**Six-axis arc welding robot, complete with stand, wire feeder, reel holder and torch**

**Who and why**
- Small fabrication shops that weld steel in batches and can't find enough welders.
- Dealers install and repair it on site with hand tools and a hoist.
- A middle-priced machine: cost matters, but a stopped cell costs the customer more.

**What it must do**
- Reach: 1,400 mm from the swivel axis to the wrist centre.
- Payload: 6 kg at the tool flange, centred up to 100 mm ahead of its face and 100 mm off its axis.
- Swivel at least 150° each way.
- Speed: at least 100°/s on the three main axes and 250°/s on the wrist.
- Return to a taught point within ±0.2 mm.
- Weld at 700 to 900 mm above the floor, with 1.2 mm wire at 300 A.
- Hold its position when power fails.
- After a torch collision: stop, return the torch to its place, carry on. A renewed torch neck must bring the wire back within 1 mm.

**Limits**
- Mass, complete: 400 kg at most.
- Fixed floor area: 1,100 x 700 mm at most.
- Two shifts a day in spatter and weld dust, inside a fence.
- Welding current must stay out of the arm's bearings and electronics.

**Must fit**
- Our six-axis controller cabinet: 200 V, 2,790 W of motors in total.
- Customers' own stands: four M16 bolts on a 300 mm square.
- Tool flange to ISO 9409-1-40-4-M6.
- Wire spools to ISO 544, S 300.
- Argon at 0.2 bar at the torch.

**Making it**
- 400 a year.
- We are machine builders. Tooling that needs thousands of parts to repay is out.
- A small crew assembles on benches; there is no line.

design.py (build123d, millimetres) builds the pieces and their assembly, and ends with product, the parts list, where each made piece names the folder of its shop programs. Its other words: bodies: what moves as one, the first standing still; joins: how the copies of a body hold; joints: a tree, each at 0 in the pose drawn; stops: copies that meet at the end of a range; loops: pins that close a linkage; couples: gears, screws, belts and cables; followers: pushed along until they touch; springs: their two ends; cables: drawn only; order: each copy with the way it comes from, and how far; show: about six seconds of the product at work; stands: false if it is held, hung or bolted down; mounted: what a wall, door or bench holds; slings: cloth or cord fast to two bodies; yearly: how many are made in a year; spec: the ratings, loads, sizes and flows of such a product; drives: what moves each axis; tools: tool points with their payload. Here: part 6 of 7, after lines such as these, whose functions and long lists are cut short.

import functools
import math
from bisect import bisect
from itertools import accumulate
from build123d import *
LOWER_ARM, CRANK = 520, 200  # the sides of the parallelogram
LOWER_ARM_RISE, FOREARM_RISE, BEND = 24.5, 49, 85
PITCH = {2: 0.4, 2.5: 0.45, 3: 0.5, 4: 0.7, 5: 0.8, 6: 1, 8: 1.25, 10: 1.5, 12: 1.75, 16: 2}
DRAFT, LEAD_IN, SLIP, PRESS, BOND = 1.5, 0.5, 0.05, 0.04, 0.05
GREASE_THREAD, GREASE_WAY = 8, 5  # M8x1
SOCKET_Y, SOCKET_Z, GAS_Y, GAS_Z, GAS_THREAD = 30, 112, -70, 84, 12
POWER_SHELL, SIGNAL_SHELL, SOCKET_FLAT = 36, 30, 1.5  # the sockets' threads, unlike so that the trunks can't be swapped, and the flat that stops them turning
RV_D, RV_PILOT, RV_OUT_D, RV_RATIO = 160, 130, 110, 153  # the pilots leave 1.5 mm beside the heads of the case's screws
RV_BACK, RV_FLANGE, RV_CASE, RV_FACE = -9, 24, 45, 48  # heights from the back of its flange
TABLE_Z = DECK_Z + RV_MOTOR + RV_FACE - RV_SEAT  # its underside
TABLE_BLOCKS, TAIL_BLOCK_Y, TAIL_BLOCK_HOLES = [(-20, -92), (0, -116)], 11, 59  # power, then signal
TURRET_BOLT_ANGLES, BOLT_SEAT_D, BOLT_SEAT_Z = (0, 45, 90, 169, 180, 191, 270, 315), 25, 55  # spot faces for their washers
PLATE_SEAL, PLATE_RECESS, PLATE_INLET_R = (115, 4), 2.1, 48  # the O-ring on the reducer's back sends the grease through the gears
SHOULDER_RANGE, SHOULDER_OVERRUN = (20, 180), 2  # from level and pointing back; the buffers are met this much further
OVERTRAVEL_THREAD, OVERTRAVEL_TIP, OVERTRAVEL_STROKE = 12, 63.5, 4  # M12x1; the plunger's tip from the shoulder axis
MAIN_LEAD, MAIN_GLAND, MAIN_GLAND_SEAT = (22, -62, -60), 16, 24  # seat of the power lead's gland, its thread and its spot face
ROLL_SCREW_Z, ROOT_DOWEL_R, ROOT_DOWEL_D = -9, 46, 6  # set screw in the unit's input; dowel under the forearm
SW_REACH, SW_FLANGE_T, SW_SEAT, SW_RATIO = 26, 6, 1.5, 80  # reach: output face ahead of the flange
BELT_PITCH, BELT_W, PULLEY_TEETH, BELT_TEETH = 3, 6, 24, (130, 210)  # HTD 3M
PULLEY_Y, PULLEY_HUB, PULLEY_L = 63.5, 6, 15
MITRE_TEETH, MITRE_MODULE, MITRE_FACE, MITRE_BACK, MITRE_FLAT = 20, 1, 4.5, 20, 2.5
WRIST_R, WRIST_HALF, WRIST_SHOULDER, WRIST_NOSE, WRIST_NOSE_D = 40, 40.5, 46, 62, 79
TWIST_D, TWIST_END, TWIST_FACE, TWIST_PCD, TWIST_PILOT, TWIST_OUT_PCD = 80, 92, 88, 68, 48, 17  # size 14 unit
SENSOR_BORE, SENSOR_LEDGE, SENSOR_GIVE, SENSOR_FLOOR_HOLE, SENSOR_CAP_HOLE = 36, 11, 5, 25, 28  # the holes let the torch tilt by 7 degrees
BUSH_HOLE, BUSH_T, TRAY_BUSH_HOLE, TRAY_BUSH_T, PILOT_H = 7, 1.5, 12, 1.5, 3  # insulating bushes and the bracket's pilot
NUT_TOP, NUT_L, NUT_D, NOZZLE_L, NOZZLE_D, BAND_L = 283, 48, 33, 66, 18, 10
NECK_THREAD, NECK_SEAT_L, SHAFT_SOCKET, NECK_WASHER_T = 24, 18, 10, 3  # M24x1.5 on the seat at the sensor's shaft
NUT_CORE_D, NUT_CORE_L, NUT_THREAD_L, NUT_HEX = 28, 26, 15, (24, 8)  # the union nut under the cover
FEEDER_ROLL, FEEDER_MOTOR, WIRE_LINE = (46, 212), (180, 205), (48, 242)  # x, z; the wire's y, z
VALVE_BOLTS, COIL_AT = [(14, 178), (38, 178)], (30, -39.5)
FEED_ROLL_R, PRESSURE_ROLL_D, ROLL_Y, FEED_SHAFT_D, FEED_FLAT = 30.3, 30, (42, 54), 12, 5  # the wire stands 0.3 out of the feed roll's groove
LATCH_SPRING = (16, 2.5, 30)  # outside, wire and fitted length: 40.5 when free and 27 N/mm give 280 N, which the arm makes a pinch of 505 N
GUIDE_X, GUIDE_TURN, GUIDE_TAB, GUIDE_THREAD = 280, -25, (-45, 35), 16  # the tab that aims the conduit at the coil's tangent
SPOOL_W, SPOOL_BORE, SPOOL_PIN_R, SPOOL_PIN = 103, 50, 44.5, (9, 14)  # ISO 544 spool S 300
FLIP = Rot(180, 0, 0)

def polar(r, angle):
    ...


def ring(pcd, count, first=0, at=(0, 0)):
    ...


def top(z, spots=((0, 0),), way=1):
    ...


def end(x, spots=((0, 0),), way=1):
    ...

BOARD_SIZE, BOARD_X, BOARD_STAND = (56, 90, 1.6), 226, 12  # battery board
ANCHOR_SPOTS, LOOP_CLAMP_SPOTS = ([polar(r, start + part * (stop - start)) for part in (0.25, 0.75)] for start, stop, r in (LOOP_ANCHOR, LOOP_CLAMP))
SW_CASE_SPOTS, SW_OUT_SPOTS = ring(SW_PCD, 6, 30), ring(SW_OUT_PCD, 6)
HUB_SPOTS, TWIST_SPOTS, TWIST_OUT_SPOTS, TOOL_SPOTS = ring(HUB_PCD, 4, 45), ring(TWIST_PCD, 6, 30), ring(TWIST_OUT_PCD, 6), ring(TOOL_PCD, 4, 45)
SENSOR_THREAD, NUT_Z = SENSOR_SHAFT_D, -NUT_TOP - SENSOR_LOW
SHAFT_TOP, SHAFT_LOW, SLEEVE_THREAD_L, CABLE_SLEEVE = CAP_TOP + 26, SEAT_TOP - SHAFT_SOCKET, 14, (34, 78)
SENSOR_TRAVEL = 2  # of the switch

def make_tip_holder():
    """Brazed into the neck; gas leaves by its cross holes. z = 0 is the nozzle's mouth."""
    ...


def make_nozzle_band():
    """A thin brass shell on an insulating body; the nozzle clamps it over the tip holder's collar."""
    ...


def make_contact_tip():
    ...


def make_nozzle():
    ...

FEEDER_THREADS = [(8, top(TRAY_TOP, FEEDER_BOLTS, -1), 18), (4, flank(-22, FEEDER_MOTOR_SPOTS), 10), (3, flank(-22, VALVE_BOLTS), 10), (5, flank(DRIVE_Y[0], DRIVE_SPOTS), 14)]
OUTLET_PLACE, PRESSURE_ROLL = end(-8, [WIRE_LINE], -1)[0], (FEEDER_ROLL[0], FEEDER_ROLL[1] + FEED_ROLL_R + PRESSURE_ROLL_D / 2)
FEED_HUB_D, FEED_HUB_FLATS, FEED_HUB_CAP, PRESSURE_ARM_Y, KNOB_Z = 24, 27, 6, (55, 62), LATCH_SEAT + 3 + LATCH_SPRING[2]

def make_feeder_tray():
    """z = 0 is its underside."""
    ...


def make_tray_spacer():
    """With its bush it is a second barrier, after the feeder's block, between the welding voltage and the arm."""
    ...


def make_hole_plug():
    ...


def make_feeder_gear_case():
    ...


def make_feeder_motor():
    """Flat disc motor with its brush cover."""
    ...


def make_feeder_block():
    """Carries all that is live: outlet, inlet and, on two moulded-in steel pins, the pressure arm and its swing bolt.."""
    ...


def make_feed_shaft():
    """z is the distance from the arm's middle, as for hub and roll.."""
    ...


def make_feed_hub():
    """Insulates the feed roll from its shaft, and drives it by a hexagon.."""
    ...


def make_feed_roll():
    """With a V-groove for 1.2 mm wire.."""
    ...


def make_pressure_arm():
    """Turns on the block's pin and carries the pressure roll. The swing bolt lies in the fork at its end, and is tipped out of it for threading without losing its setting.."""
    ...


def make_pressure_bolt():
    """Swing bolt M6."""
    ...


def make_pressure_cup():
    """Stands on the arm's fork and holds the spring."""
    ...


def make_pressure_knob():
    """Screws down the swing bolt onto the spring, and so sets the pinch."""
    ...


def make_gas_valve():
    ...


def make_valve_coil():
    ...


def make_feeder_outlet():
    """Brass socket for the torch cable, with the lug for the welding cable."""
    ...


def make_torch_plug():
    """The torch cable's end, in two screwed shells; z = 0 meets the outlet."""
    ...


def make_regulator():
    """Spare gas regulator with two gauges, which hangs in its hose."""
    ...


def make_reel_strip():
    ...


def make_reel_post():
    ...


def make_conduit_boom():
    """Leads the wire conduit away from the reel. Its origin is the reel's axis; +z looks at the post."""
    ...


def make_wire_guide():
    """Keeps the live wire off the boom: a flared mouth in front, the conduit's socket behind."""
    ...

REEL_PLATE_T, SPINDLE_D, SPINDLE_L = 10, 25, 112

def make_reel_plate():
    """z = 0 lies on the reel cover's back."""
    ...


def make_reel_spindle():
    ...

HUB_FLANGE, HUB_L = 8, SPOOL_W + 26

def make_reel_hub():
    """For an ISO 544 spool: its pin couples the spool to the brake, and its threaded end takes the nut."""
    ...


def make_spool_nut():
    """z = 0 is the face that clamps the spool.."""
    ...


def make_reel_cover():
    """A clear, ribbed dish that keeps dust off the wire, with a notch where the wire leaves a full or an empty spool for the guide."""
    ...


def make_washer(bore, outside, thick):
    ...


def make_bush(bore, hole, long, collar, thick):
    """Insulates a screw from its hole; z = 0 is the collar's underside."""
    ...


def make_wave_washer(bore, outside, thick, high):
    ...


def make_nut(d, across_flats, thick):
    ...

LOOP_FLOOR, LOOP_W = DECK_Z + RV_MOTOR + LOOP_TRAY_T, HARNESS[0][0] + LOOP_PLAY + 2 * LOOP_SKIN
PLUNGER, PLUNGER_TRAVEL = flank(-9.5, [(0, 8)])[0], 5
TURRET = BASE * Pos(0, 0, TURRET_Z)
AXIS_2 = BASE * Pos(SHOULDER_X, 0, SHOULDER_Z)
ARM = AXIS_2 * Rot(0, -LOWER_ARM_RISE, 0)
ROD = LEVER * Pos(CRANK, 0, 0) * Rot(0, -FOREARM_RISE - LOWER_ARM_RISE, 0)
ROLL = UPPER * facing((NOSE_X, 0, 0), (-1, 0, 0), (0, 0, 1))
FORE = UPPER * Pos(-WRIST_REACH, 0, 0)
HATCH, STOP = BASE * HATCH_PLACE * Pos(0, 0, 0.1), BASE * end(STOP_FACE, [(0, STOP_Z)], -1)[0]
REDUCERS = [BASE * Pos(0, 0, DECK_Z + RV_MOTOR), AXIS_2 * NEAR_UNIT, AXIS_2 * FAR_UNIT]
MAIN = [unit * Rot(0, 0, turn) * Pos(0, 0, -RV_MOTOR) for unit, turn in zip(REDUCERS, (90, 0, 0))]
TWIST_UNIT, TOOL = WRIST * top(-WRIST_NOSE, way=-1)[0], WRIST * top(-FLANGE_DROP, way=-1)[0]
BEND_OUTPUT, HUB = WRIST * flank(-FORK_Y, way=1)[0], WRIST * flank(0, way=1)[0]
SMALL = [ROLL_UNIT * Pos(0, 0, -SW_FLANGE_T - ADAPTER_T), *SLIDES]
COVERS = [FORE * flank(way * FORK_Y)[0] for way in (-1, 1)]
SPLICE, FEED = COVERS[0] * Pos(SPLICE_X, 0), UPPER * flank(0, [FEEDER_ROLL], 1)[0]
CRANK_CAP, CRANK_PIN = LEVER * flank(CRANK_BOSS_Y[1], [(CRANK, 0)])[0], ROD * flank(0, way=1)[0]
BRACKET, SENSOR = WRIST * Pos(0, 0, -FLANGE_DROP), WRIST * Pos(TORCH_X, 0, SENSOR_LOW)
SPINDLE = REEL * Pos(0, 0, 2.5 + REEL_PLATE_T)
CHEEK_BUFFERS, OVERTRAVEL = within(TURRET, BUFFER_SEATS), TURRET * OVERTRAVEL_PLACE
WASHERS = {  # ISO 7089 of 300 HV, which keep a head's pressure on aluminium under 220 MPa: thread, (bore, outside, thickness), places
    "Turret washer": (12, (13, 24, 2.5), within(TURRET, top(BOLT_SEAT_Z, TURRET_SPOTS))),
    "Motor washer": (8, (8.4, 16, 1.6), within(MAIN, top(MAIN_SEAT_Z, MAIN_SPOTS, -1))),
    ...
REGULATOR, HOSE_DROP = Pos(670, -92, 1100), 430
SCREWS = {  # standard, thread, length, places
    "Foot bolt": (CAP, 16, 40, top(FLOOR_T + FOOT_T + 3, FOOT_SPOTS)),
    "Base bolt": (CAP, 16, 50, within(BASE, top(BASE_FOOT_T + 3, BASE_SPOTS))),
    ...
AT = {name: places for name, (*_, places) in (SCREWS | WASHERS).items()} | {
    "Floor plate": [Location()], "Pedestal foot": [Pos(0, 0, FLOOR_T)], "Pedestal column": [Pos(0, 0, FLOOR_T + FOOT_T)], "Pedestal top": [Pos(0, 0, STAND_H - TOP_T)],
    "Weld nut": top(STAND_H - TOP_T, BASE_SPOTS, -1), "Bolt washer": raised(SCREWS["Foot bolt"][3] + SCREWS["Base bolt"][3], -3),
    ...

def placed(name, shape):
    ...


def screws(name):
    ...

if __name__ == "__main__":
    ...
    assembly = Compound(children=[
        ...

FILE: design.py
        *placed("Nozzle band", make_nozzle_band()),  # Nozzle band
        *placed("Tip holder", make_tip_holder()),  # Tip holder
        *placed("Contact tip", make_contact_tip()),  # Contact tip
        *placed("Nozzle", make_nozzle()),  # Nozzle
        *placed("Feeder tray", make_feeder_tray()),  # Feeder tray
        *placed("Tray spacer", make_tray_spacer()),  # Tray spacer
        *placed("Tray plug", make_hole_plug()),  # Tray plug
        *placed("Tray bush", make_bush(8.4, TRAY_BUSH_HOLE, 7, 20, TRAY_BUSH_T)),  # Tray bush
        *placed("Tray washer", make_washer(8.4, 16, 1.6)),  # Tray washer
        *placed("Feeder gear case", make_feeder_gear_case()),  # Feeder gear case
        *placed("Feeder motor", make_feeder_motor()),  # Feeder motor
        *placed("Feeder block", make_feeder_block()),  # Feeder block
        *placed("Feed shaft", make_feed_shaft()),  # Feed shaft
        *placed("Feed hub", make_feed_hub()),  # Feed hub
        *placed("Feed roll", make_feed_roll()),  # Feed roll
        *placed("Pressure arm", make_pressure_arm()),  # Pressure arm
        *placed("Pressure roll", make_washer(10 + SLIP, PRESSURE_ROLL_D, ROLL_Y[1] - ROLL_Y[0])),  # Pressure roll
        *placed("Pressure bolt", make_pressure_bolt()),  # Pressure bolt
        *placed("Pressure cup", make_pressure_cup()),  # Pressure cup
        *placed("Pressure spring", make_washer(LATCH_SPRING[0] - 2 * LATCH_SPRING[1], LATCH_SPRING[0], LATCH_SPRING[2])),  # Pressure spring
        *placed("Pressure knob", make_pressure_knob()),  # Pressure knob
        *placed("Gas valve", make_gas_valve()),  # Gas valve
        *placed("Valve coil", make_valve_coil()),  # Valve coil
        *placed("Feeder outlet", make_feeder_outlet()),  # Feeder outlet
        *placed("Torch plug", make_torch_plug()),  # Torch plug
        *placed("Regulator", make_regulator()),  # Regulator
        *placed("Reel strip", make_reel_strip()),  # Reel strip
        *placed("Reel post", make_reel_post()),  # Reel post
        *placed("Conduit boom", make_conduit_boom()),  # Conduit boom
        *placed("Wire guide", make_wire_guide()),  # Wire guide
        *placed("Wire guide nut", make_nut(GUIDE_THREAD, 22, 5)),  # Wire guide nut
        *placed("Reel cover", make_reel_cover()),  # Reel cover
        *placed("Reel plate", make_reel_plate()),  # Reel plate
        *placed("Reel spindle", make_reel_spindle()),  # Reel spindle
        *placed("Reel hub", make_reel_hub()),  # Reel hub
        *placed("Reel wave washer", make_wave_washer(SPINDLE_D + 0.5, 36, 0.5, 2.2)),  # Reel wave washer
        *placed("Reel washer", make_washer(8.4, 38, 2)),  # Reel washer
        *placed("Spool nut", make_spool_nut()),  # Spool nut
        *screws("Foot bolt"),  # Foot bolt
        *screws("Base bolt"),  # Base bolt
        *screws("Lid screw"),  # Lid screw
        *screws("Spacer screw"),  # Spacer screw
        *screws("Board screw"),  # Board screw
        *screws("Panel screw"),  # Panel screw
        *screws("Hatch screw"),  # Hatch screw
        *screws("Dust ring screw"),  # Dust ring screw
        *screws("Type plate screw"),  # Type plate screw
        *screws("Earth screw"),  # Earth screw
        *screws("Stop screw"),  # Stop screw
        *screws("Bond screw"),  # Bond screw
        *screws("Deck screw"),  # Deck screw
        *screws("Loop tray screw"),  # Loop tray screw
        *screws("Loop anchor screw"),  # Loop anchor screw
        *screws("Loop clamp screw"),  # Loop clamp screw
        *screws("Buffer screw"),  # Buffer screw
        *screws("Well cover screw"),  # Well cover screw
        *screws("Pinion screw"),  # Pinion screw
        *screws("Reducer screw"),  # Reducer screw
        *screws("Carrier bolt"),  # Carrier bolt
        *screws("Turret bolt"),  # Turret bolt
        *screws("Motor plate screw"),  # Motor plate screw
        *screws("Lock screw"),  # Lock screw
        *screws("Motor screw"),  # Motor screw
        *screws("Shield screw"),  # Shield screw
        *screws("Brake screw"),  # Brake screw
        *screws("Retainer screw"),  # Retainer screw
        *screws("Encoder screw"),  # Encoder screw
        *screws("Encoder cap screw"),  # Encoder cap screw
        *screws("Elbow cap screw"),  # Elbow cap screw
        *screws("Rod cap screw"),  # Rod cap screw
        *screws("Crank cap screw"),  # Crank cap screw
        *screws("Crank pin screw"),  # Crank pin screw
        *screws("Belly screw"),  # Belly screw
        *screws("Cartridge screw"),  # Cartridge screw
        *screws("Adapter screw"),  # Adapter screw
        *screws("Roll output screw"),  # Roll output screw
        *screws("Zero plate screw"),  # Zero plate screw
        *screws("Side cover screw"),  # Side cover screw
        *screws("Tail cover screw"),  # Tail cover screw
        *screws("Block screw"),  # Block screw
        *screws("Root block screw"),  # Root block screw
        *screws("Pad screw"),  # Pad screw
        *screws("Switch screw"),  # Switch screw
        *screws("Root screw"),  # Root screw
        *screws("Holder screw"),  # Holder screw
        *screws("Roll motor screw"),  # Roll motor screw
        *screws("Wrist motor screw"),  # Wrist motor screw
        *screws("Wrist shield screw"),  # Wrist shield screw
        *screws("Wrist brake screw"),  # Wrist brake screw
        *screws("Wrist encoder screw"),  # Wrist encoder screw
        *screws("Slide screw"),  # Slide screw
        *screws("Pulley set screw"),  # Pulley set screw
        *screws("Gear set screw"),  # Gear set screw
        *screws("Roll set screw"),  # Roll set screw

        *screws("Bend unit screw"),  # Bend unit screw
        *screws("Bend output screw"),  # Bend output screw
        *screws("Hub screw"),  # Hub screw
        *screws("Twist unit screw"),  # Twist unit screw
        *screws("Flange screw"),  # Flange screw
        *screws("Cover screw"),  # Cover screw
        *screws("Bracket screw"),  # Bracket screw
        *screws("Angle screw"),  # Angle screw
        *screws("Sensor screw"),  # Sensor screw
        *screws("Sensor cap screw"),  # Sensor cap screw
        *screws("Sensor plug screw"),  # Sensor plug screw
        *screws("Tray screw"),  # Tray screw
        *screws("Feeder screw"),  # Feeder screw
        *screws("Feeder motor screw"),  # Feeder motor screw
        *screws("Valve screw"),  # Valve screw
        *screws("Feeder block screw"),  # Feeder block screw
        *screws("Feed hub screw"),  # Feed hub screw
        *screws("Strip screw"),  # Strip screw
        *screws("Reel screw"),  # Reel screw
        *screws("Spindle screw"),  # Spindle screw
    ])


# ================================================================ product
def each(*names):
    return [f"{name}-{k + 1}" for name in names for k in range(len(AT[name]))]


def nth(k, *names, sets=3):
    """The copies that belong to the k-th of several like assemblies."""
    return [copy for name in names for n in [len(AT[name]) // sets] for copy in each(name)[k * n:(k + 1) * n]]


def point(frame, *at):
    return [round(v, 3) for v in (frame * Pos(*at or (0, 0, 0))).position]


def way(frame, *along_axis):
    return [round(v, 6) for v in (frame * Pos(*along_axis or (0, 0, 1))).position - frame.position]


def place_of(copy):
    name, _, number = copy.rpartition("-")
    return AT[name][int(number) - 1]


def thread(male, d, place, long, pitch=None):
    return {"male": male, "d": d, "pitch": pitch or PITCH[d], "from": point(place), "to": point(place, 0, 0, -long)}


def made(name, material, finish, **more):
    return {name: {"folder": name.lower().replace(" ", "_"), "material": material, "finish": finish, **more}}


def bought(sold_as, material, finish, grams, **more):
    return {"bought": sold_as, "material": material, "finish": finish, "grams": grams, **more}


GREY, DARK, BLUE, BLACK = "#b9bab0 paint", "#4b5052 paint", "#0b4ea2 paint", "#1d2024 paint"
S235, DC01, IRON, A356, AL, C45, CRMO, BRASS = "mild steel S235", "steel DC01", "cast iron", "aluminium A356", "aluminium 6061-T6", "steel C45", "alloy steel 42CrMo4", "brass C360"
CYCLOID = "cycloidal reducer size 42, 153 to 1, 412 N m, with main bearings and lip seal"
ROLL_WAVE, BEND_WAVE, TWIST_WAVE = (f"strain wave reducer unit {size}, 80 to 1, {torque} N m, with crossed roller bearing, {how}" for size, torque, how in ((17, 22, "bored input"), (17, 22, "input shaft"), (14, 7.8, "input shaft")))
MAIN_KIT, SMALL_KIT = "frameless servo motor 115 x 25, 200 V 800 W, 3.2 N m to 2400 rpm, 3000 at most", "frameless servo motor 50 x 14, 200 V 130 W, 0.42 N m to 3000 rpm, 4500 at most"
MAIN_HOLD, SMALL_HOLD, COUNTER = "spring-applied holding brake size 06, 6 N m, 24 V 20 W, bore 14, flange", "spring-applied brake 0.5 N m, 24 V 7 W, bore 6", "optical encoder kit 46 mm, 5 V, 2048 lines, battery-backed absolute"
TRIP = "plunger switch M10x1, normally closed, opens at 0.3 mm, insulated contacts, 24 V 1 A"
FEEDER, FEED_ROLL = "wire feed gear motor 24 V 80 W", "feed roll 60 x 12 for 1.2 mm wire, on an insulating hub"
WIRE_DRIVE = "insulating wire drive block with pressure arm, roll and sprung swing bolt, 500 N"
LOOP_BAND = "flat cable carrier for a rotary loop, chambers 9, 9, 9 and 6, bend radius 30, with two clamping ends"
OVERTRAVEL_SWITCH = "plunger switch M12x1 x 59 with lock nut, normally closed, opens at 0.5 mm, 4 mm stroke, 24 V 1 A"

pieces = {
    **made("Floor plate", S235, "#5d8fc0 paint"), **made("Pedestal foot", S235, BLUE), **made("Pedestal column", S235, BLUE), **made("Pedestal top", S235, BLUE),
    **made("Base", IRON, DARK), **made("Box lid", DC01, DARK), **made("Connector plate", DC01, DARK), **made("Hatch", DC01, DARK), **made("Dust ring", S235, "zinc steel"),
    **made("Type plate", "aluminium 5052-H32", "aluminium"), **made("Swivel stop", C45, "blackened steel"), **made("Battery board", "FR4", "green plastic"),
    **made("Swivel plate", AL, "aluminium"), **made("Swivel table", S235, GREY), **made("Loop drum", DC01, GREY), **made("Loop tray", "acetal (POM)", "black plastic"), **made("Well cover", DC01, GREY),
    **made("Turret", A356, GREY), **made("Motor plate", AL, DARK),
    **made("Motor housing", A356, BLACK), **made("Motor shield", AL, BLACK), **made("Motor shaft", C45, "steel"), **made("Encoder cap", AL, BLACK),
    **made("Bearing sleeve", C45, "steel"), **made("Bearing retainer", S235, "zinc steel"),
    **made("Lower arm", A356, GREY), **made("Crank", "ductile iron", GREY), **made("Rod", A356, GREY),
    **made("Crank pin", CRMO, "steel"), **made("Tail pin", CRMO, "steel"), **made("Elbow shaft", CRMO, "steel"), **made("Elbow cap", AL, "#24282d paint"), **made("Rod cap", AL, "#24282d paint"), **made("Crank cap", AL, "#24282d paint"),
    **made("Upper arm", A356, GREY), **made("Side cover", DC01, GREY), **made("Tail cover", DC01, GREY), **made("Zero plate", "aluminium 5052-H32", "aluminium"),
    **made("Roll cartridge", A356, GREY), **made("Roll shaft", "ductile iron", GREY), **made("Roll adapter", AL, "aluminium"),
    **made("Wrist motor housing", AL, BLACK), **made("Wrist motor shield", C45, "blackened steel"), **made("Wrist motor shaft", C45, "steel"),
    **made("Forearm", A356, GREY), **made("Belt cover", A356, GREY), **made("Slide plate", S235, "zinc steel"),
    **made("Wrist body", AL, GREY), **made("Wrist hub", C45, "steel"), **made("Cross shaft", C45, "steel"), **made("Tool flange", C45, "blackened steel"),
    **made("Torch bracket", AL, "aluminium"), **made("Torch angle", AL, "aluminium"), **made("Torch insulator", "phenolic laminate", "#5b8fb8 plastic"),
    **made("Sensor housing", AL, "aluminium"), **made("Sensor cap", AL, "aluminium"), **made("Sensor spring", "spring steel", "steel"),
    **made("Sensor liner", "phenolic laminate", "black plastic"), **made("Sensor collar", CRMO, "steel"), **made("Sensor piston", BRASS, "brass"),
    **made("Sensor shaft", BRASS, "brass", threads=[thread(True, SENSOR_THREAD, Pos(0, 0, SHAFT_TOP), SLEEVE_THREAD_L, 1.5)]),
    **made("Neck seat", BRASS, "brass", threads=[thread(True, NECK_THREAD, Location(), NECK_SEAT_L, 1.5)]), **made("Neck foot", BRASS, "brass"),
    **made("Neck nut", BRASS, "brass", threads=[thread(False, NECK_THREAD, Location(), NUT_THREAD_L, 1.5)]), **made("Torch neck", "copper", "copper"),
    **made("Tip holder", BRASS, "brass", threads=[thread(True, 14, Pos(0, 0, NOZZLE_L - 14) * FLIP, 11, 1), thread(False, 6, Pos(0, 0, 30) * FLIP, 10)]),
    **made("Feeder tray", DC01, "#a9abad paint"), **made("Tray spacer", "phenolic laminate", "white plastic"),
    **made("Reel strip", S235, BLACK), **made("Reel post", S235, BLACK), **made("Conduit boom", DC01, BLACK), **made("Reel plate", S235, "zinc steel"), **made("Reel spindle", C45, "zinc steel"),
    **{name: {"bought": f"{standard} M{d}x{length}", "finish": "zinc steel" if name in ("Base bolt", "Earth screw", "Reel screw", "Feeder motor screw", "Valve screw") else "blackened steel"} for name, (standard, d, length, _) in SCREWS.items()},
    **{f"{name} bearing {side}": {"bought": f"BEARING {size}"} for name, size in (("Rear", 6201), ("Wrist front", 608), ("Wrist rear", 686), ("Cross", 688)) for side in ("outer", "inner")},
    **{f"Front bearing {side}": bought("deep groove ball bearing 6204 2RS C3, 20 x 47 x 14", "bearing steel", "steel", grams) for side, grams in (("outer", 55), ("inner", 51))},
    **{f"{name} bearing {side}": bought(f"thin section bearing {size}, radial, sealed", "bearing steel", "steel", grams) for name, size, weights in (("Roll", "60 x 78 x 10", (65, 35)), ("Fork", "50 x 65 x 7", (34, 18))) for side, grams in zip(("outer", "inner"), weights)},
    **{f"{name} bearing {side}": bought(f"taper roller bearing {size}", "bearing steel", "steel", grams) for name, size, weights in (("Elbow", "32006, 30 x 55 x 17", (56, 114)), ("Rod", "30202, 15 x 35 x 11.75", (16, 34)), ("Crank", "32004, 20 x 42 x 15", (33, 64)))
       for side, grams in zip(("cup", "cone"), weights)},
    "Bolt washer": {"bought": "ISO7089 M16"}, "Earth washer": {"bought": "ISO7089 M6"}, "Tray washer": {"bought": "ISO7089 M8"},
    **{name: {"bought": f"ISO7089 M{d}"} for name, (d, _, _) in WASHERS.items()}, "Plate seal": {"bought": "ORING {}x{}".format(*PLATE_SEAL)},
    "Bracket dowel": {"bought": "ISO2338 4x16"}, "Leg dowel": {"bought": "ISO2338 4x16"}, "Neck pin": {"bought": "ISO2338 3x8"},
    "Clocking dowel": {"bought": "ISO2338 8x24"}, "Tool dowel": {"bought": "ISO2338 6x16"}, "Root dowel": {"bought": "ISO2338 6x16"}, "Flange dowel": {"bought": "ISO2338 3x8"},
    **{name: bought(f"hardened dowel pin {size}", "hardened steel", "steel", grams) for name, size, grams in (("Carrier dowel", "8 m6 x 24", 9.4), ("Stop dowel", "10 h7 x 30", 18))},
    "Stop pin": bought("dowel pin 16 h8 x 60, unhardened, with pulling thread", "free-cutting steel", "steel", 90),
    "Lock sleeve": bought("spacer sleeve 13 x 18 x 20", "steel", "zinc steel", 19),
    "Cheek buffer": bought("polyurethane block buffer 34 x 30 x 45, 95 Shore A, with a steel insert for M6", "rubber", "#d9892b rubber", 55),
    "Shoulder switch": bought(OVERTRAVEL_SWITCH, "brass", "nickel", 40, threads=[thread(True, OVERTRAVEL_THREAD, Location(), 42, 1)]), "Shoulder plunger": bought(OVERTRAVEL_SWITCH, "steel", "steel", 2.6),
    "Loop carrier": bought(LOOP_BAND, "TPU", "black rubber", 160, flexible=True),
    "Loop anchor": bought(LOOP_BAND, "PA6", "black plastic", 20, threads=[thread(False, 4, p, 13) for p in top(LOOP_FLOOR, ANCHOR_SPOTS, -1)]),
    "Loop clamp": bought(LOOP_BAND, "PA6", "black plastic", 18, threads=[thread(False, 4, p, 13) for p in top(TABLE_Z, LOOP_CLAMP_SPOTS)]),
    "Motor wave washer": bought("bearing preload wave washer 40 x 46.5 x 0.5, 3.5 high when free, 120 N at 2", "spring steel", "steel", 1.8, flexible=True),
    "Grease nipple": bought("grease nipple DIN71412 A M8x1", "steel", "zinc steel", 4, threads=[thread(True, GREASE_THREAD, Location(), 5.5, 1)]),
    "Grease pipe": bought("grease nipple DIN71412 A on a 54 mm extension, M8x1", "steel", "zinc steel", 29, threads=[thread(True, GREASE_THREAD, Location(), 5.5, 1)]),
    "Grease plug": bought("screw plug DIN906 M8x1, sealed", "steel", "blackened steel", 2.3, threads=[thread(True, GREASE_THREAD, Location(), 7, 1)]),
    "Bond lug": bought("ring terminal M4 for 2.5 mm2", "copper", "nickel", 1.2),
    "Sensor bush": bought("flanged insulating bush M5, 7 x 20, collar 14 x 1.5", "glass-filled epoxy", "black plastic", 1), "Tray bush": bought("flanged insulating bush M8, 12 x 7, collar 20 x 1.5", "glass-filled epoxy", "white plastic", 2),
    **{f"{name} shim": bought(f"shim ring DIN988 {size} x 0.5", "steel", "steel", grams) for name, size, grams in (("Elbow", "45 x 55", 3), ("Rod", "25 x 35", 1.8), ("Crank pin", "9 x 15", 0.4))},
    **{f"{name} grease ring": bought(f"Nilos ring for {size}", "steel", "zinc steel", grams) for name, size, grams in (("Elbow", 32006, 3.8), ("Rod", 30202, 1.8), ("Crank", 32004, 2.4))},
    "Weld nut": bought("hexagon weld nut DIN929 M16", "mild steel S235", BLUE, 29, threads=[thread(False, 16, Pos(0, 0, 13), 13)]),
    "Crank pin washer": bought("hardened washer DIN6340 M8, 23 x 4", "hardened steel", "blackened steel", 11), "Reel washer": bought("large washer 8.4 x 38 x 2", "steel", "zinc steel", 17),
    "Reel wave washer": bought("wave washer 25.5 x 36 x 0.5, 3.2 high when free", "spring steel", "steel", 2, flexible=True),
    "Board spacer": bought("hexagon standoff M3 x 12", "brass", "brass", 2, threads=[thread(False, 3, Pos(0, 0, BOARD_STAND), BOARD_STAND)]),
    "Socket": bought("circular panel connector size 24, 36 pins, jam nut, 500 V 13 A", "aluminium", "#6f705c paint", 85, threads=[thread(True, POWER_SHELL, Location(), 10, 1.5)]),
    "Socket nut": bought("panel nut M36x1.5", "aluminium", "#6f705c paint", 12, threads=[thread(False, POWER_SHELL, Pos(0, 0, 6), 6, 1.5)]),
    "Signal socket": bought("circular panel connector size 20, 24 pins, jam nut, 50 V 5 A", "aluminium", "#6f705c paint", 60, threads=[thread(True, SIGNAL_SHELL, Location(), 10, 1.5)]),
    "Signal socket nut": bought("panel nut M30x1.5", "aluminium", "#6f705c paint", 7, threads=[thread(False, SIGNAL_SHELL, Pos(0, 0, 6), 6, 1.5)]),
    "Sensor plug": bought("insulated panel socket M12x1 with its plug, 2 poles, 24 V", "PA6", "black plastic", 12, threads=[thread(True, 12, Location(), 8, 1)]),
    "Sensor plug nut": bought("panel nut M12x1", "PA6", "black plastic", 0.4, threads=[thread(False, 12, Pos(0, 0, 4), 4, 1)]),
    "Gas fitting": bought("gas hose fitting M12x1.5, hose 9 mm, with a push-in socket for 6 mm tube behind", "brass", "brass", 62, threads=[thread(True, GAS_THREAD, Location(), 12, 1.5)]),
    "Gas fitting nut": bought("panel nut M12x1.5", "brass", "brass", 6, threads=[thread(False, GAS_THREAD, Pos(0, 0, 5), 5, 1.5)]),
    "Eye bolt": bought("eye bolt DIN580 M12, 340 kg", "steel", "zinc steel", 166, threads=[thread(True, 12, Location(), 24)]),
    "Reducer case": bought(CYCLOID, "alloy steel", "grey steel", 2300), "Reducer carrier": bought(CYCLOID, "alloy steel", "bright steel", 3900, threads=[thread(False, GREASE_THREAD, Pos(0, 0, RV_FACE), 8, 1)]),
    "Reducer pinion": bought(CYCLOID, "alloy steel", "bright steel", 130),
    "Motor seal": bought("rotary shaft seal 20 x 35 x 7, type A, nbr", "rubber NBR", "black rubber", 7), "Roll seal": bought("rotary shaft seal 60 x 80 x 8, type A, nbr", "rubber NBR", "black rubber", 28),
    "Stator": bought(MAIN_KIT, "laminated steel and copper", "copper", 920), "Rotor": bought(MAIN_KIT, "steel with magnets", "nickel", 880),
    "Wrist stator": bought(SMALL_KIT, "laminated steel and copper", "copper", 112), "Wrist rotor": bought(SMALL_KIT, "steel with magnets", "nickel", 75),
    "Brake": bought(MAIN_HOLD, "steel", "zinc steel", 1100), "Brake disc": bought(MAIN_HOLD, "steel with linings", "black plastic", 90),
    "Wrist brake": bought(SMALL_HOLD, "steel", "zinc steel", 177), "Wrist brake disc": bought(SMALL_HOLD, "steel with linings", "black plastic", 13),
    **{name: bought(COUNTER, "plastic", "black plastic", 24) for name in ("Encoder", "Wrist encoder")}, **{name: bought(COUNTER, "aluminium and glass", "aluminium", 4) for name in ("Encoder disc", "Wrist encoder disc")},
    **{name: bought(f"parallel key DIN6885 A {size}", "steel C45", "steel", grams) for name, size, grams in (("Pinion key", "5 x 5 x 16", 3), ("Brake key", "5 x 5 x 16", 3), ("Wrist brake key", "2 x 2 x 8", 0.3))},
    "Encoder gland": bought("cable gland M10x1, for 3 to 6 mm", "PA6", "black plastic", 4, threads=[thread(True, 10, Location(), 4, 1)]),
    "Lead gland": bought("cable gland M16x1.5, for 5 to 9 mm", "brass", "nickel", 24, threads=[thread(True, MAIN_GLAND, Location(), 6, 1.5)]),
    "Feeder gland": bought("cable gland M12x1.5, for 3 to 7 mm", "PA6", "black plastic", 10, threads=[thread(True, GAS_THREAD, Location(), 9, 1.5)]),
    "Buffer": bought("polyurethane buffer 28 x 5.5, stud M6", "rubber", "#d9892b rubber", 7, threads=[thread(True, 6, Location(), 9)]),
    "Connector block": bought("sealed socket strip with five keyed plugs of 8, 8, 16, 16 and 16 poles, 300 V 16 A", "PA6", "#e4e0d0 plastic", 55),
    "Tail block": bought("sealed socket strip with six keyed plugs, one of 16 and five of 8 poles, 300 V 16 A", "PA6", "#e4e0d0 plastic", 46, threads=[thread(False, 3, p, 10) for p in top(0, ring(TAIL_BLOCK_HOLES, 2), -1)]),
    "Root block": bought("sealed socket strip with four keyed plugs of 8 poles, 300 V 16 A", "PA6", "#e4e0d0 plastic", 28),
    "Plug holder": bought("holder with four sealed and keyed in-line plug pairs of 8 poles, 300 V 5 A", "PA6", "#e4e0d0 plastic", 24),
    "Link switch": bought("sealed plunger limit switch, 24 V 2 A", "plastic", "black plastic", 25), "Link plunger": bought("sealed plunger limit switch, 24 V 2 A", "steel", "steel", 2),
    **{f"{name} unit case": bought(unit, "alloy steel", finish, grams) for name, unit, finish, grams in (("Roll", ROLL_WAVE, "grey steel", 400), ("Bend", BEND_WAVE, "grey steel", 400), ("Twist", TWIST_WAVE, "blackened steel", 620))},
    **{f"{name} unit output": bought(unit, "alloy steel", "bright steel", 140, threads=[thread(False, 4, p, 9) for p in top(SW_REACH, SW_OUT_SPOTS)]) for name, unit in (("Roll", ROLL_WAVE), ("Bend", BEND_WAVE))},
    "Twist unit output": bought(TWIST_WAVE, "alloy steel", "bright steel", 130, threads=[thread(False, 3, p, 9) for p in top(TWIST_FACE - WRIST_NOSE, TWIST_OUT_SPOTS)]),
    **{f"{name} unit generator": bought(unit, "bearing steel", "bright steel", 70) for name, unit in (("Bend", BEND_WAVE), ("Twist", TWIST_WAVE))},
    "Roll unit generator": bought(ROLL_WAVE, "bearing steel", "bright steel", 70, threads=[thread(False, 3, end(7, [(0, ROLL_SCREW_Z)])[0], 3)]),
    "Pulley": bought("timing pulley HTD 3M, 24 teeth, 6 mm belt, bore 8", "aluminium 6061", "aluminium", 11, threads=[thread(False, 3, end(8, [(0, PULLEY_HUB / 2)])[0], 4)]),
    **{name: bought(f"timing belt HTD 3M, 6 wide, {teeth * BELT_PITCH} long, {teeth} teeth", "rubber", "black rubber", teeth // 25, flexible=True) for name, teeth in zip(("Bend belt", "Twist belt"), BELT_TEETH)},
    "Mitre gear": bought("mitre bevel gear module 1, 20 teeth, bore 6, case-hardened", "case-hardened steel", "blackened steel", 19, threads=[thread(False, 3, end(8, [(0, MITRE_BACK - 4)])[0], 5)]),
    "Sensor switch": bought(TRIP, "steel", "nickel", 14, threads=[thread(True, 10, Location(), 6.5, 1)]), "Sensor plunger": bought(TRIP, "steel", "steel", 0.2),
    "Sensor pin": bought("locating pin with ball head 4, shank 3 h8, hardened", "bearing steel", "steel", 0.6),
    "Sensor boot": bought("rubber bellows 46 x 22 x 31", "rubber", "black rubber", 12), "Boot band": bought("crimp ring 46 x 5 x 1", "stainless steel", "steel", 6),
    "Top boot": bought("rubber dust boot 38 x 16 x 11", "rubber", "black rubber", 3), "Cable tie": bought("cable tie 3.6 x 140", "PA6", "black plastic", 0.7, flexible=True),
    "Liner ferrule": bought("spacer ring 19 x 22 x 20", "aluminium", "aluminium", 5), "Neck washer": bought("insulating washer 14.2 x 24 x 3", "phenolic laminate", "black plastic", 1.4),
    "Nut cover": bought("insulating cover 33 x 48 for a torch neck's nut", "silicone", "black rubber", 26), "Neck sleeve": bought("glass-braid silicone sleeve 14 x 18, 260 C, 4 kV", "silicone", "black rubber", 24),
    "Nozzle band": bought("nozzle insulator 18.5 x 10 with a brass shell", "glass-filled epoxy", "brass", 2.5),
    "Cable sleeve": bought("torch cable end M14x1.5, 350 A", "brass in rubber", "black rubber", 180, threads=[thread(False, SENSOR_THREAD, FLIP, SLEEVE_THREAD_L, 1.5)]),
    "Contact tip": bought("contact tip M6 for 1.2 mm wire", "copper", "copper", 11, threads=[thread(True, 6, Pos(0, 0, 38), 8)]),
    "Nozzle": bought("insulated gas nozzle 18 x 66, M14x1", "copper", "#6b4a3c paint", 50, threads=[thread(False, 14, Pos(0, 0, NOZZLE_L - 3), 13, 1)]),
    **{name: bought(f"cable grommet for a {hole} mm hole", "rubber NBR", "black rubber", grams) for name, hole, grams in (("Grommet", 28, 3), ("Wrist lead grommet", 6, 0.1), ("Switch grommet", 7, 0.2))},
    "Deck grommet": bought("slit oval grommet 72 x 28 for four cables", "rubber NBR", "black rubber", 28), "Table grommet": bought("oval grommet for a 96 x 40 slot", "rubber NBR", "black rubber", 11),
    "Tray plug": bought("hole plug for a 32 mm hole", "PA6", "black plastic", 5),
    "Feeder gear case": bought(FEEDER, "aluminium", "aluminium", 2100, threads=[thread(False, d, p, depth) for d, places, depth in FEEDER_THREADS for p in places]),
    "Feeder motor": bought(FEEDER, "steel", "#7b8f8d paint", 1700), "Feed shaft": bought(FEEDER, "steel", "steel", 38, threads=[thread(False, 5, Pos(0, 0, ROLL_Y[1]), 14)]),
    "Feed hub": bought(FEED_ROLL, "PBT GF30", "black plastic", 22), "Feed roll": bought(FEED_ROLL, "hardened steel", "steel", 210),
    "Feeder block": bought(WIRE_DRIVE, "PBT GF30", "black plastic", 190, threads=[thread(False, 16, OUTLET_PLACE, 13, 1.5)]),
    "Pressure arm": bought(WIRE_DRIVE, "steel", "blackened steel", 115), "Pressure roll": bought(WIRE_DRIVE, "bearing steel", "steel", 58),
    "Pressure bolt": bought(WIRE_DRIVE, "steel", "blackened steel", 23, threads=[thread(True, 6, Pos(0, 0, KNOB_Z + 26), 40)]), "Pressure cup": bought(WIRE_DRIVE, "PA6", "black plastic", 7),
    "Pressure spring": bought(WIRE_DRIVE, "spring steel", "steel", 13), "Pressure knob": bought(WIRE_DRIVE, "PA6", "black plastic", 30, threads=[thread(False, 6, Pos(0, 0, KNOB_Z) * FLIP, 36)]),
    "Gas valve": bought("gas valve body, 2 ways, 6 bar", "brass", "nickel", 180, threads=[thread(False, 3, top(184, [COIL_AT])[0], 10)]), "Valve coil": bought("valve coil 24 V 5 W", "copper", "black plastic", 70),
    "Feeder outlet": bought("torch socket M16x1.5 with lug, 350 A", "brass", "brass", 220, threads=[thread(True, 16, OUTLET_PLACE, 10, 1.5), thread(False, 16, end(-52, [WIRE_LINE], -1)[0], 20, 1.5)]),
    "Torch plug": bought("torch cable plug M16x1.5, 350 A", "brass in plastic", "black plastic", 420, threads=[thread(True, 16, Location(), 18, 1.5)]),
    "Regulator": bought("gas regulator with two gauges", "brass", "brass", 1200),
    "Reel cover": bought("wire reel cover for 300 mm spools, with wire outlet", "PC", "clear", 620),
    "Reel hub": bought("spool hub 50 x 103 with drive pin, for ISO 544 spools", "PA6", "#d8d2c0 plastic", 250, threads=[thread(True, SPOOL_BORE, Pos(0, 0, HUB_L), 24, 3)]),
    "Spool nut": bought("spool hub nut M50x3", "PA6", "#d8d2c0 plastic", 34, threads=[thread(False, SPOOL_BORE, Pos(0, 0, 16), 16, 3)]),
    "Wire guide": bought("wire inlet guide M16x1.5 for a 12 mm conduit", "acetal (POM)", "black plastic", 11, threads=[thread(True, GUIDE_THREAD, Location(), 16, 1.5)]),
    "Wire guide nut": bought("panel nut M16x1.5", "PA6", "black plastic", 1.3, threads=[thread(False, GUIDE_THREAD, Pos(0, 0, 5), 5, 1.5)]),
}

MAIN_FIXED = ("Reducer case", "Reducer screw", "Motor seal", "Motor housing", "Motor screw", "Stator", "Front bearing outer", "Motor shield", "Shield screw", "Rear bearing outer", "Brake", "Brake screw",
              "Encoder", "Encoder screw", "Encoder cap", "Encoder cap screw", "Encoder gland", "Lead gland", "Motor washer", "Bearing sleeve", "Motor wave washer", "Bearing retainer", "Retainer screw")
MAIN_SPINNING = ("Motor shaft", "Rotor", "Front bearing inner", "Rear bearing inner", "Pinion key", "Brake key", "Brake disc", "Encoder disc", "Reducer pinion", "Pinion screw")
SMALL_FIXED = ("Wrist motor housing", "Wrist stator", "Wrist front bearing outer", "Wrist motor shield", "Wrist shield screw", "Wrist rear bearing outer", "Wrist brake", "Wrist brake screw",
               "Wrist encoder", "Wrist encoder screw", "Wrist lead grommet")
SMALL_SPINNING = ("Wrist motor shaft", "Wrist rotor", "Wrist front bearing inner", "Wrist rear bearing inner", "Wrist brake key", "Wrist brake disc", "Wrist encoder disc")
PRESSURE_PARTS = ("Feeder block", "Pressure arm", "Pressure bolt", "Pressure cup", "Pressure spring", "Pressure knob")  # arm and bolt are drawn shut; they are swung open by hand
FEEDER_PARTS = ("Feeder gear case", "Feeder motor", *PRESSURE_PARTS, "Gas valve", "Valve coil", "Feeder outlet", "Feeder motor screw", "Valve screw", "Feeder block screw")


def bond(k):
    return [f"Bond lug-{k}", f"Bond screw-{k}"]


CARRIED = ("Reducer carrier", "Carrier bolt", "Carrier dowel")
bodies = {
    "base": each("Floor plate", "Base"),
    "turret": each("Swivel table", "Loop drum", "Table grommet", "Turret", "Well cover", "Well cover screw", "Grommet", "Turret bolt", "Stop pin", "Cheek buffer", "Eye bolt", "Motor plate", "Motor plate screw",
                   "Turret washer", "Buffer screw", "Shoulder switch", "Loop clamp", "Loop clamp screw", "Plate seal", "Lock sleeve", "Lock screw",
                   "Grease nipple", "Connector block", "Reel strip", "Strip screw", "Reel post", "Conduit boom", "Wire guide", "Wire guide nut", "Reel cover", "Reel plate", "Reel screw", "Reel spindle", "Reel wave washer",
                   "Reel washer", "Spindle screw") + nth(0, *CARRIED) + nth(1, *MAIN_FIXED) + nth(2, *MAIN_FIXED) + nth(0, "Block screw", sets=2)
    + ["Clocking dowel-2", "Grease plug-1", *bond(2), *bond(6), *bond(7)],
    "lower arm": each("Lower arm", "Buffer", "Belly screw", "Elbow bearing cup", "Elbow shim", "Elbow cap", "Elbow cap screw") + nth(1, *CARRIED) + nth(1, "Link switch", "Switch screw", sets=2) + ["Grease plug-2", "Switch grommet-1"],
    "crank": each("Crank", "Crank bearing cup", "Crank cap", "Crank cap screw") + nth(2, *CARRIED) + ["Grease plug-3"],
    "rod": each("Rod", "Crank pin", "Crank pin washer", "Crank pin shim", "Crank pin screw", "Crank bearing cone", "Crank grease ring", "Tail pin", "Rod bearing cone", "Rod grease ring"),
    "upper arm": each("Upper arm", "Elbow shaft", "Elbow bearing cone", "Elbow grease ring", "Rod shim", "Rod cap", "Rod cap screw", "Rod bearing cup", "Side cover", "Side cover screw", "Tail cover", "Tail cover screw",
                      "Tail block", "Feeder gland", "Pad screw", "Roll cartridge", "Cartridge screw", "Zero plate", "Zero plate screw", "Roll bearing outer", "Roll seal", "Roll unit case", "Roll adapter", "Adapter screw", "Roll motor screw",
                      "Feeder tray", "Tray spacer", "Tray plug", "Tray screw", "Tray bush", "Tray washer", "Sensor plug", "Sensor plug nut", "Feeder screw", *FEEDER_PARTS, "Torch plug")
    + ["Gas fitting-2", "Switch grommet-2", *bond(3)] + nth(0, *SMALL_FIXED) + nth(0, "Link switch", "Switch screw", sets=2) + nth(1, "Block screw", sets=2),
    "forearm": each("Forearm", "Root screw", "Root dowel", "Root block", "Root block screw", "Roll shaft", "Roll bearing inner", "Roll unit output", "Roll output screw", "Slide plate", "Slide screw", "Bend belt", "Twist belt",
                    "Belt cover", "Cover screw", "Bend unit case", "Bend unit screw", "Fork bearing outer", "Root washer", "Plug holder", "Holder screw", "Wrist motor screw") + nth(1, *SMALL_FIXED) + nth(2, *SMALL_FIXED) + bond(4),
    "wrist": each("Wrist body", "Bend unit output", "Bend output screw", "Wrist hub", "Hub screw", "Fork bearing inner", "Cross bearing outer", "Twist unit case", "Twist unit screw") + ["Grease plug-4"],
    "flange": each("Tool flange", "Twist unit output", "Flange screw", "Flange dowel", "Tool dowel", "Torch bracket", "Bracket screw", "Torch angle", "Angle screw", "Torch insulator", "Sensor bush", "Sensor screw",
                   "Sensor housing", "Sensor cap", "Sensor cap screw", "Sensor plug screw", "Sensor switch", "Sensor pin", "Sensor boot", "Boot band", "Sensor spring",
                   "Top boot", "Angle washer", "Sensor washer", "Bracket dowel", "Leg dowel"),
    "torch": each("Sensor shaft", "Sensor liner", "Sensor collar", "Sensor piston", "Liner ferrule", "Cable sleeve", "Cable tie", "Neck washer", "Neck seat", "Neck foot", "Neck pin", "Neck nut", "Nut cover",
                  "Torch neck", "Neck sleeve", "Tip holder", "Contact tip", "Nozzle band", "Nozzle"),
    **{f"{axis} rotor": nth(k, *MAIN_SPINNING) for k, axis in enumerate(("swivel", "shoulder", "elbow"))},
    "roll rotor": nth(0, *SMALL_SPINNING) + each("Roll unit generator", "Roll set screw"),
    "bend rotor": nth(1, *SMALL_SPINNING) + nth(0, "Pulley", "Pulley set screw", sets=4),
    "twist rotor": nth(2, *SMALL_SPINNING) + nth(1, "Pulley", "Pulley set screw", sets=4),
    "bend input": each("Bend unit generator") + nth(2, "Pulley", "Pulley set screw", sets=4),
    "cross shaft": each("Cross shaft", "Cross bearing inner") + nth(3, "Pulley", "Pulley set screw", sets=4) + nth(0, "Mitre gear", "Gear set screw", sets=2),
    "twist input": each("Twist unit generator") + nth(1, "Mitre gear", "Gear set screw", sets=2),
    "feed roll": each("Feed shaft", "Feed hub", "Feed roll", "Feed hub screw"), "pressure roll": each("Pressure roll"),
    "reel": each("Reel hub", "Spool nut"),
    "regulator": each("Regulator"), "link plunger": ["Link plunger-1"], "fold plunger": ["Link plunger-2"], "shoulder plunger": each("Shoulder plunger"), "sensor plunger": each("Sensor plunger"),
}


def pairs(a, b, how):
    """Joins each copy of a to the b of the same number, or to the only one."""
    return [[one, each(b)[k % len(AT[b])], how] for k, one in enumerate(each(a))]


# Glued seats take an anaerobic retaining compound. Screws in links and drives are class 12.9 and take thread locker.
# Those with a washer or on steel get their full torque; a head that bears straight on aluminium gets the torque of class 8.8.
# The two lock screws are class 12.9 too, but get only 30 N m and no thread locker: they come out for service, and their sleeves bear on the aluminium cheeks.
# The faces between reducers, plates and links, and the heads of the carrier bolts, are sealed with liquid gasket
joins = [
    ["Pedestal column-1", "Pedestal foot-1", "weld"], ["Pedestal top-1", "Pedestal column-1", "weld"], ["Reel post-1", "Reel strip-1", "weld"],  # MAG fillets all round
    *pairs("Weld nut", "Pedestal top", "weld"), *pairs("Loop drum", "Swivel table", "weld"),  # the drum by stitches on its inside
    *pairs("Stator", "Motor housing", "glue"), *pairs("Rotor", "Motor shaft", "glue"), *pairs("Bearing sleeve", "Motor housing", "press"), *pairs("Front bearing inner", "Motor shaft", "press"),
    *pairs("Rear bearing outer", "Motor shield", "press"), *pairs("Rear bearing inner", "Motor shaft", "press"), *pairs("Encoder disc", "Motor shaft", "glue"),
    *pairs("Wrist stator", "Wrist motor housing", "glue"), *pairs("Wrist rotor", "Wrist motor shaft", "glue"), *pairs("Wrist front bearing outer", "Wrist motor housing", "press"),
    *pairs("Wrist front bearing inner", "Wrist motor shaft", "glue"), *pairs("Wrist rear bearing outer", "Wrist motor shield", "press"), *pairs("Wrist rear bearing inner", "Wrist motor shaft", "glue"),
    *pairs("Wrist encoder disc", "Wrist motor shaft", "glue"),
    ["Motor seal-1", "Swivel plate-1", "press"], ["Motor seal-2", "Motor plate-1", "press"], ["Motor seal-3", "Motor plate-2", "press"],
    *pairs("Elbow shaft", "Upper arm", "glue"), *pairs("Elbow bearing cone", "Elbow shaft", "press"), *pairs("Elbow bearing cup", "Lower arm", "press"),
    *pairs("Tail pin", "Rod", "glue"), *pairs("Rod bearing cone", "Tail pin", "press"), *pairs("Rod bearing cup", "Upper arm", "press"),
    *pairs("Crank pin", "Rod", "press"), *pairs("Crank bearing cone", "Crank pin", "press"), *pairs("Crank bearing cup", "Crank", "press"),
    ["Clocking dowel-1", "Base-1", "press"], ["Clocking dowel-2", "Swivel table-1", "press"], *([dowel, f"Reducer carrier-{k + 1}", "press"] for k in range(3) for dowel in nth(k, "Carrier dowel")),
    *pairs("Stop dowel", "Swivel stop", "glue"), *pairs("Stop pin", "Turret", "glue"),
    *pairs("Root dowel", "Roll shaft", "press"), *pairs("Flange dowel", "Tool flange", "press"), *pairs("Bracket dowel", "Torch bracket", "press"), *pairs("Leg dowel", "Torch angle", "press"),
    *pairs("Roll bearing outer", "Roll cartridge", "glue"), *pairs("Roll bearing inner", "Roll shaft", "press"), *pairs("Roll seal", "Roll cartridge", "press"),
    *pairs("Fork bearing outer", "Forearm", "glue"), *pairs("Fork bearing inner", "Wrist hub", "glue"), *pairs("Cross bearing outer", "Wrist hub", "press"), *pairs("Cross bearing inner", "Cross shaft", "glue"),
    *pairs("Tool dowel", "Tool flange", "press"), *pairs("Sensor boot", "Sensor housing", "glue"), *pairs("Boot band", "Sensor boot", "crimp"), *pairs("Sensor pin", "Sensor housing", "glue"),
    *pairs("Sensor liner", "Sensor shaft", "glue"), *pairs("Sensor collar", "Sensor liner", "glue"), *pairs("Liner ferrule", "Sensor liner", "glue"),  # with epoxy
    *pairs("Nut cover", "Neck nut", "press"), *pairs("Neck pin", "Neck foot", "press"), *pairs("Top boot", "Sensor cap", "glue"), *pairs("Cable tie", "Cable sleeve", "tie"),
    *pairs("Neck seat", "Sensor shaft", "solder"), *pairs("Torch neck", "Neck foot", "solder"), *pairs("Tip holder", "Torch neck", "solder"),  # silver brazed with a flame
    *pairs("Wrist lead grommet", "Wrist motor housing", "press"), *pairs("Deck grommet", "Base", "press"), *pairs("Table grommet", "Swivel table", "press"),
    ["Switch grommet-1", "Lower arm-1", "press"], ["Switch grommet-2", "Upper arm-1", "press"],
    *pairs("Grommet", "Turret", "press"), *pairs("Tray plug", "Feeder tray", "snap"), *pairs("Reel spindle", "Reel plate", "press"),
]


def hinge(name, on, moves, frame, axis=(0, 0, 1), **more):
    return {"name": name, "type": "hinge", "on": on, "moves": moves, "at": point(frame), "axis": way(frame, *axis), **more}


FORWARD, LINK_ANGLE = (0, -1, 0), LOWER_ARM_RISE + FOREARM_RISE
joints = [
    hinge("swivel", "base", "turret", TURRET, range=[-170, 170]),
    hinge("shoulder", "turret", "lower arm", AXIS_2, FORWARD, range=[limit - LOWER_ARM_RISE for limit in SHOULDER_RANGE]),
    hinge("elbow", "lower arm", "upper arm", ARM * Pos(LOWER_ARM, 0, 0), FORWARD, range=[LINK_ANGLE - 155, LINK_ANGLE - 25]),  # at both ends the last degrees are overtravel, into a link switch and its buffer
    hinge("crank", "turret", "crank", AXIS_2, FORWARD),
    hinge("rod", "upper arm", "rod", ROD * Pos(LOWER_ARM, 0, 0), FORWARD),
    hinge("roll", "upper arm", "forearm", ROLL, range=[-180, 180]),
    hinge("bend", "forearm", "wrist", FORE, (0, 1, 0), range=[BEND - 140, BEND + 140]),
    hinge("twist", "wrist", "flange", TOOL, range=[-360, 360]),
    *({"name": f"{name} switch", "type": "slide", "on": link_body, "moves": f"{name} plunger", "at": point(plunger), "axis": way(plunger), "range": [-PLUNGER_TRAVEL, 0]}
      for name, link_body, plunger in zip(("link", "fold"), ("upper arm", "lower arm"), AT["Link plunger"])),
    {"name": "shoulder switch", "type": "slide", "on": "turret", "moves": "shoulder plunger", "at": point(OVERTRAVEL), "axis": way(OVERTRAVEL), "range": [0, OVERTRAVEL_STROKE]},
    {"name": "torch give", "type": "slide", "on": "flange", "moves": "torch", "at": point(SENSOR), "axis": way(SENSOR), "range": [0, SENSOR_GIVE]},  # it also tips off its three balls, any way
    {"name": "sensor switch", "type": "slide", "on": "flange", "moves": "sensor plunger", "at": point(AT["Sensor plunger"][0]), "axis": way(AT["Sensor plunger"][0]), "range": [0, SENSOR_TRAVEL]},
    hinge("swivel rotor", "base", "swivel rotor", MAIN[0]), hinge("shoulder rotor", "turret", "shoulder rotor", MAIN[1]), hinge("elbow rotor", "turret", "elbow rotor", MAIN[2]),
    hinge("roll rotor", "upper arm", "roll rotor", SMALL[0]), hinge("bend rotor", "forearm", "bend rotor", SMALL[1]), hinge("twist rotor", "forearm", "twist rotor", SMALL[2]),
    hinge("bend input", "forearm", "bend input", COVERS[0]), hinge("cross shaft", "wrist", "cross shaft", HUB), hinge("twist input", "wrist", "twist input", TWIST_UNIT),
    hinge("feed", "upper arm", "feed roll", FEED), hinge("pressure roll", "upper arm", "pressure roll", AT["Pressure roll"][0]),
    hinge("reel", "turret", "reel", SPINDLE, holds_by=["Reel wave washer-1", "Reel hub-1"]),
    {"name": "regulator", "type": "cord", "on": "upper arm", "moves": "regulator", "at": point(REGULATOR, 0, 0, HOSE_DROP), "axis": [0, 0, -1], "range": [-30, 0]},
]

couples = [
    {"follows": "swivel rotor", "drive": "swivel", "ratio": RV_RATIO, "between": ["Reducer pinion-1", "Reducer carrier-1"], "unit": True},
    {"follows": "shoulder rotor", "drive": "shoulder", "ratio": -RV_RATIO, "between": ["Reducer pinion-2", "Reducer carrier-2"], "unit": True},
    {"follows": "elbow rotor", "drive": "crank", "ratio": RV_RATIO, "between": ["Reducer pinion-3", "Reducer carrier-3"], "unit": True},
    {"follows": "roll rotor", "drive": "roll", "ratio": -SW_RATIO, "between": ["Roll unit generator-1", "Roll unit output-1"], "unit": True},
    {"follows": "bend input", "drive": "bend", "ratio": SW_RATIO, "between": ["Bend unit generator-1", "Bend unit output-1"], "unit": True},
    {"follows": "bend rotor", "drive": "bend input", "between": ["Pulley-1", "Pulley-3"], "belt": "Bend belt-1"},
    {"follows": "twist input", "drive": "twist", "ratio": -SW_RATIO, "between": ["Twist unit generator-1", "Twist unit output-1"], "unit": True},
    {"follows": "cross shaft", "drive": "twist input", "ratio": -1, "between": ["Mitre gear-1", "Mitre gear-2"]},
    {"follows": "twist rotor", "drive": "cross shaft", "between": ["Pulley-2", "Pulley-4"], "belt": "Twist belt-1"},
    {"follows": "pressure roll", "drive": "feed", "between": ["Pressure roll-1", "Feed roll-1"], "friction": True},
]

# Main axes: 3.2 N m x 153 x 0.8. Wrist: 0.42 N m x 80 x 0.7, or the unit's rating if that is lower.
# Crank and rod are unguarded: the robot works inside a fence.
drives = [
    *({"joint": joint, "by": [f"Stator-{k}", f"Rotor-{k}"], "rated": 390, "peak": 1000, "speed": 115, "brake": True, **more} for k, joint, more in ((1, "swivel", {}), (2, "shoulder", {}), (3, "elbow", {"with": "shoulder"}))),
    *({"joint": joint, "by": [f"Wrist stator-{k}", f"Wrist rotor-{k}"], "rated": 22, "peak": 43, "speed": 300, "brake": True} for k, joint in ((1, "roll"), (2, "bend"))),
    {"joint": "twist", "by": ["Wrist stator-3", "Wrist rotor-3"], "rated": 7.8, "peak": 23, "speed": 335, "brake": True, "with": "bend"},
    {"joint": "feed", "by": ["Feeder motor-1", "Feed shaft-1"], "rated": 3, "peak": 6, "speed": 600},
]


def put(copies, frame=None, towards=(0, 0, 1), travel=60):
    """One step. The copies come from the given side of a frame, or of the first one's own."""
    copies = [copies] if isinstance(copies, str) else copies
    return {"put": copies, "from": way(frame or place_of(copies[0]), *towards), "travel": travel}


def moved(copies, frame, *moves):
    """One step of several straight moves, from the place outward."""
    return {"put": [copies] if isinstance(copies, str) else copies, "path": [way(frame, *move) for move in moves]}


def drive(copies):
    """Screws, in one step for each direction."""
    steps = {}
    for copy in copies:
        steps.setdefault(tuple(round(v, 3) + 0 for v in way(place_of(copy))), []).append(copy)
    return [put(same, travel=SCREWS[same[0].rpartition("-")[0]][2] + 2) for same in steps.values()]


def group(name, first, *steps):
    return {"group": name, "steps": [{"put": first if isinstance(first, list) else [first]}, *steps]}


BACK, SIDE = (0, 0, -1), (1, 0, 0)


def earth(k):
    lug, screw = bond(k)
    return [put(lug, travel=5), *drive([screw])]


def motor_steps(k, frame, names, keys, in_shield=(), in_housing=()):
    """Builds a motor on the bench: rotor and shield aside, then all into the housing from behind. The last two are steps for its bearings' seats."""
    housing, stator, shaft, rotor, front, shield, rear, brake, encoder, shield_screw, grommet = names

    def own(*kinds):
        return nth(k, *kinds)

    return [
        group(f"{rotor} {k + 1}", own(shaft), put(own(rotor), frame, BACK, 130), put(own(f"{front} outer", f"{front} inner"), frame, travel=70), *(put(own(key), frame, SIDE, 20) for key in keys)),
        group(f"{shield} {k + 1}", own(shield), put(own(f"{rear} outer", f"{rear} inner"), frame, BACK, 20), *in_shield, put(own(brake, f"{brake} disc"), frame), *drive(own(f"{brake} screw"))),
        group(f"{housing} {k + 1}", own(housing), put(own(grommet), travel=22), *in_housing, put(own(stator), frame, BACK, 110), put(f"@{rotor} {k + 1}", frame, BACK, 160),
              put(f"@{shield} {k + 1}", frame, BACK, 80), *drive(own(shield_screw)), put(own(encoder, f"{encoder} disc"), frame, BACK, 25), *drive(own(f"{encoder} screw"))),
    ]

def main_motor(k):
    steps = motor_steps(k, MAIN[k], ("Motor housing", "Stator", "Motor shaft", "Rotor", "Front bearing", "Motor shield", "Rear bearing", "Brake", "Encoder", "Shield screw", "Lead gland"), ("Brake key",),
                        [put(nth(k, "Bearing retainer"), MAIN[k], BACK, 10), *drive(nth(k, "Retainer screw"))], [put(nth(k, name), MAIN[k], BACK, 120) for name in ("Bearing sleeve", "Motor wave washer")])
    steps[1]["steps"] += earth(k + 5)
    steps[-1]["steps"] += [put(nth(k, "Encoder cap"), MAIN[k], BACK), *drive(nth(k, "Encoder cap screw")), put(nth(k, "Encoder gland"), travel=10)]
    plate = each("Swivel plate", "Motor plate")[k]
    seals = [put(nth(k, "Motor seal"), MAIN[k], BACK, 20), *([put(f"Plate seal-{k}", travel=15)] if k else [])]
    return [*steps, group(f"drive {k + 1}", plate, *seals, put(f"@Motor housing {k + 1}", MAIN[k], BACK), put(nth(k, "Motor washer"), travel=10),
                          *drive(nth(k, "Motor screw")), put(nth(k, "Pinion key"), MAIN[k], SIDE, 10), put(nth(k, "Reducer pinion"), travel=30), *drive(nth(k, "Pinion screw")))]


def wrist_motor(k):
    return motor_steps(k, SMALL[k], ("Wrist motor housing", "Wrist stator", "Wrist motor shaft", "Wrist rotor", "Wrist front bearing", "Wrist motor shield", "Wrist rear bearing", "Wrist brake", "Wrist encoder",
                                     "Wrist shield screw", "Wrist lead grommet"), ("Wrist brake key",))


def belt_motor(k):
    """Motor 5 or 6 on its slide plate."""
    return [*wrist_motor(k), group(f"drive {k + 4}", f"Slide plate-{k}", put(f"@Wrist motor housing {k + 1}", SMALL[k], BACK, 40), *drive(nth(k - 1, "Wrist motor screw", sets=2)))]


def unit(name):
    return each(f"{name} unit case", f"{name} unit output", f"{name} unit generator")


def reducer(k):
    """Made ready on the bench, without its input gear."""
    return group(f"reducer {k + 1}", nth(k, "Reducer case", "Reducer carrier"), put(nth(k, "Carrier dowel"), travel=15))


def outward(screw):
    """Sideways out of a root screw's pocket, where a ball-ended key reaches it."""
    x, y, _ = (place_of(screw).inverse() * FORE).position
    return -0.5 * x, -0.5 * y


def tapers(name):
    """Grease ring, bearing and shim in both ears of a fork."""
    return [put([f"{name} {kind}-{k}" for kind in kinds], towards=BACK, travel=40) for k in (1, 2) for kinds in (["grease ring"], ["bearing cup", "bearing cone"], ["shim"])]


WORLD = Location()
order = [
    {"put": ["Floor plate-1"]},
    group("top plate", "Pedestal top-1", put(each("Weld nut"), travel=10)),
    group("pedestal", "Pedestal foot-1", put("Pedestal column-1"), put("@top plate", WORLD)),
    put("@pedestal", WORLD), put(nth(0, "Bolt washer", sets=2), travel=10), *drive(each("Foot bolt")),
    put("Base-1"), put(nth(1, "Bolt washer", sets=2), travel=10), *drive(each("Base bolt")),
    # axis 1
    put("Deck grommet-1", towards=BACK, travel=20), put("Clocking dowel-1", travel=15), *earth(1), *main_motor(0), put("@drive 1", WORLD, travel=260), *drive(each("Deck screw")), put("Grease pipe-1", travel=60),
    put("Dust ring-1"), *drive(each("Dust ring screw")),
    group("loop", "Loop tray-1", put(each("Loop carrier", "Loop anchor", "Loop clamp"), travel=10), *drive(each("Loop anchor screw"))), put("@loop", WORLD), *drive(each("Loop tray screw")),
    group("stop", "Swivel stop-1", put("Stop dowel-1", towards=BACK, travel=20)), put("@stop", STOP, travel=20), *drive(each("Stop screw")),
    group("table", "Swivel table-1", put("Loop drum-1", towards=BACK, travel=10), put("Table grommet-1", travel=25), put("Clocking dowel-2", travel=15)),
    reducer(0), group("swivel", "@table", put("@reducer 1", WORLD, BACK), *drive(nth(0, "Carrier bolt"))),
    put("@swivel", WORLD, travel=80), *drive(nth(0, "Reducer screw")), put("Grease plug-1", travel=30), *drive(each("Loop clamp screw")),
    put(each("Connector block"), travel=25), *drive(nth(0, "Block screw", sets=2)), *earth(2),
    group("turret", "Turret-1", put("Stop pin-1", travel=45), *(put(copy, travel=50) for copy in each("Cheek buffer", "Buffer screw")), put(each("Shoulder switch", "Shoulder plunger"), travel=55),
          put("Eye bolt-1", travel=30), put("Grommet-1", travel=25), put("Grommet-2", travel=25)),
    put("@turret", WORLD), *(moved(copy, WORLD, (0, 0, 15), (*polar(90, angle), 0)) for copy, angle in zip(each("Turret washer"), TURRET_BOLT_ANGLES)),
    *drive(each("Turret bolt")), moved("Well cover-1", WORLD, (0, 0, 20), (400, 0, 0)), *drive(each("Well cover screw")),
    # axes 2 and 3, with the parallelogram
    group("lower arm", "Lower arm-1", *(put(buffer, travel=12) for buffer in each("Buffer")), *drive(each("Belly screw")), put("Switch grommet-1", travel=10), put("Grease plug-2", travel=15)),
    put("@lower arm", WORLD, travel=300), reducer(1), put("@reducer 2", REDUCERS[1], BACK, 80), *drive(nth(1, "Reducer screw")), *drive(nth(1, "Carrier bolt")),
    group("rod", "Rod-1", put("Crank pin-1", travel=30), put("Crank grease ring-1", CRANK_PIN, travel=45)),
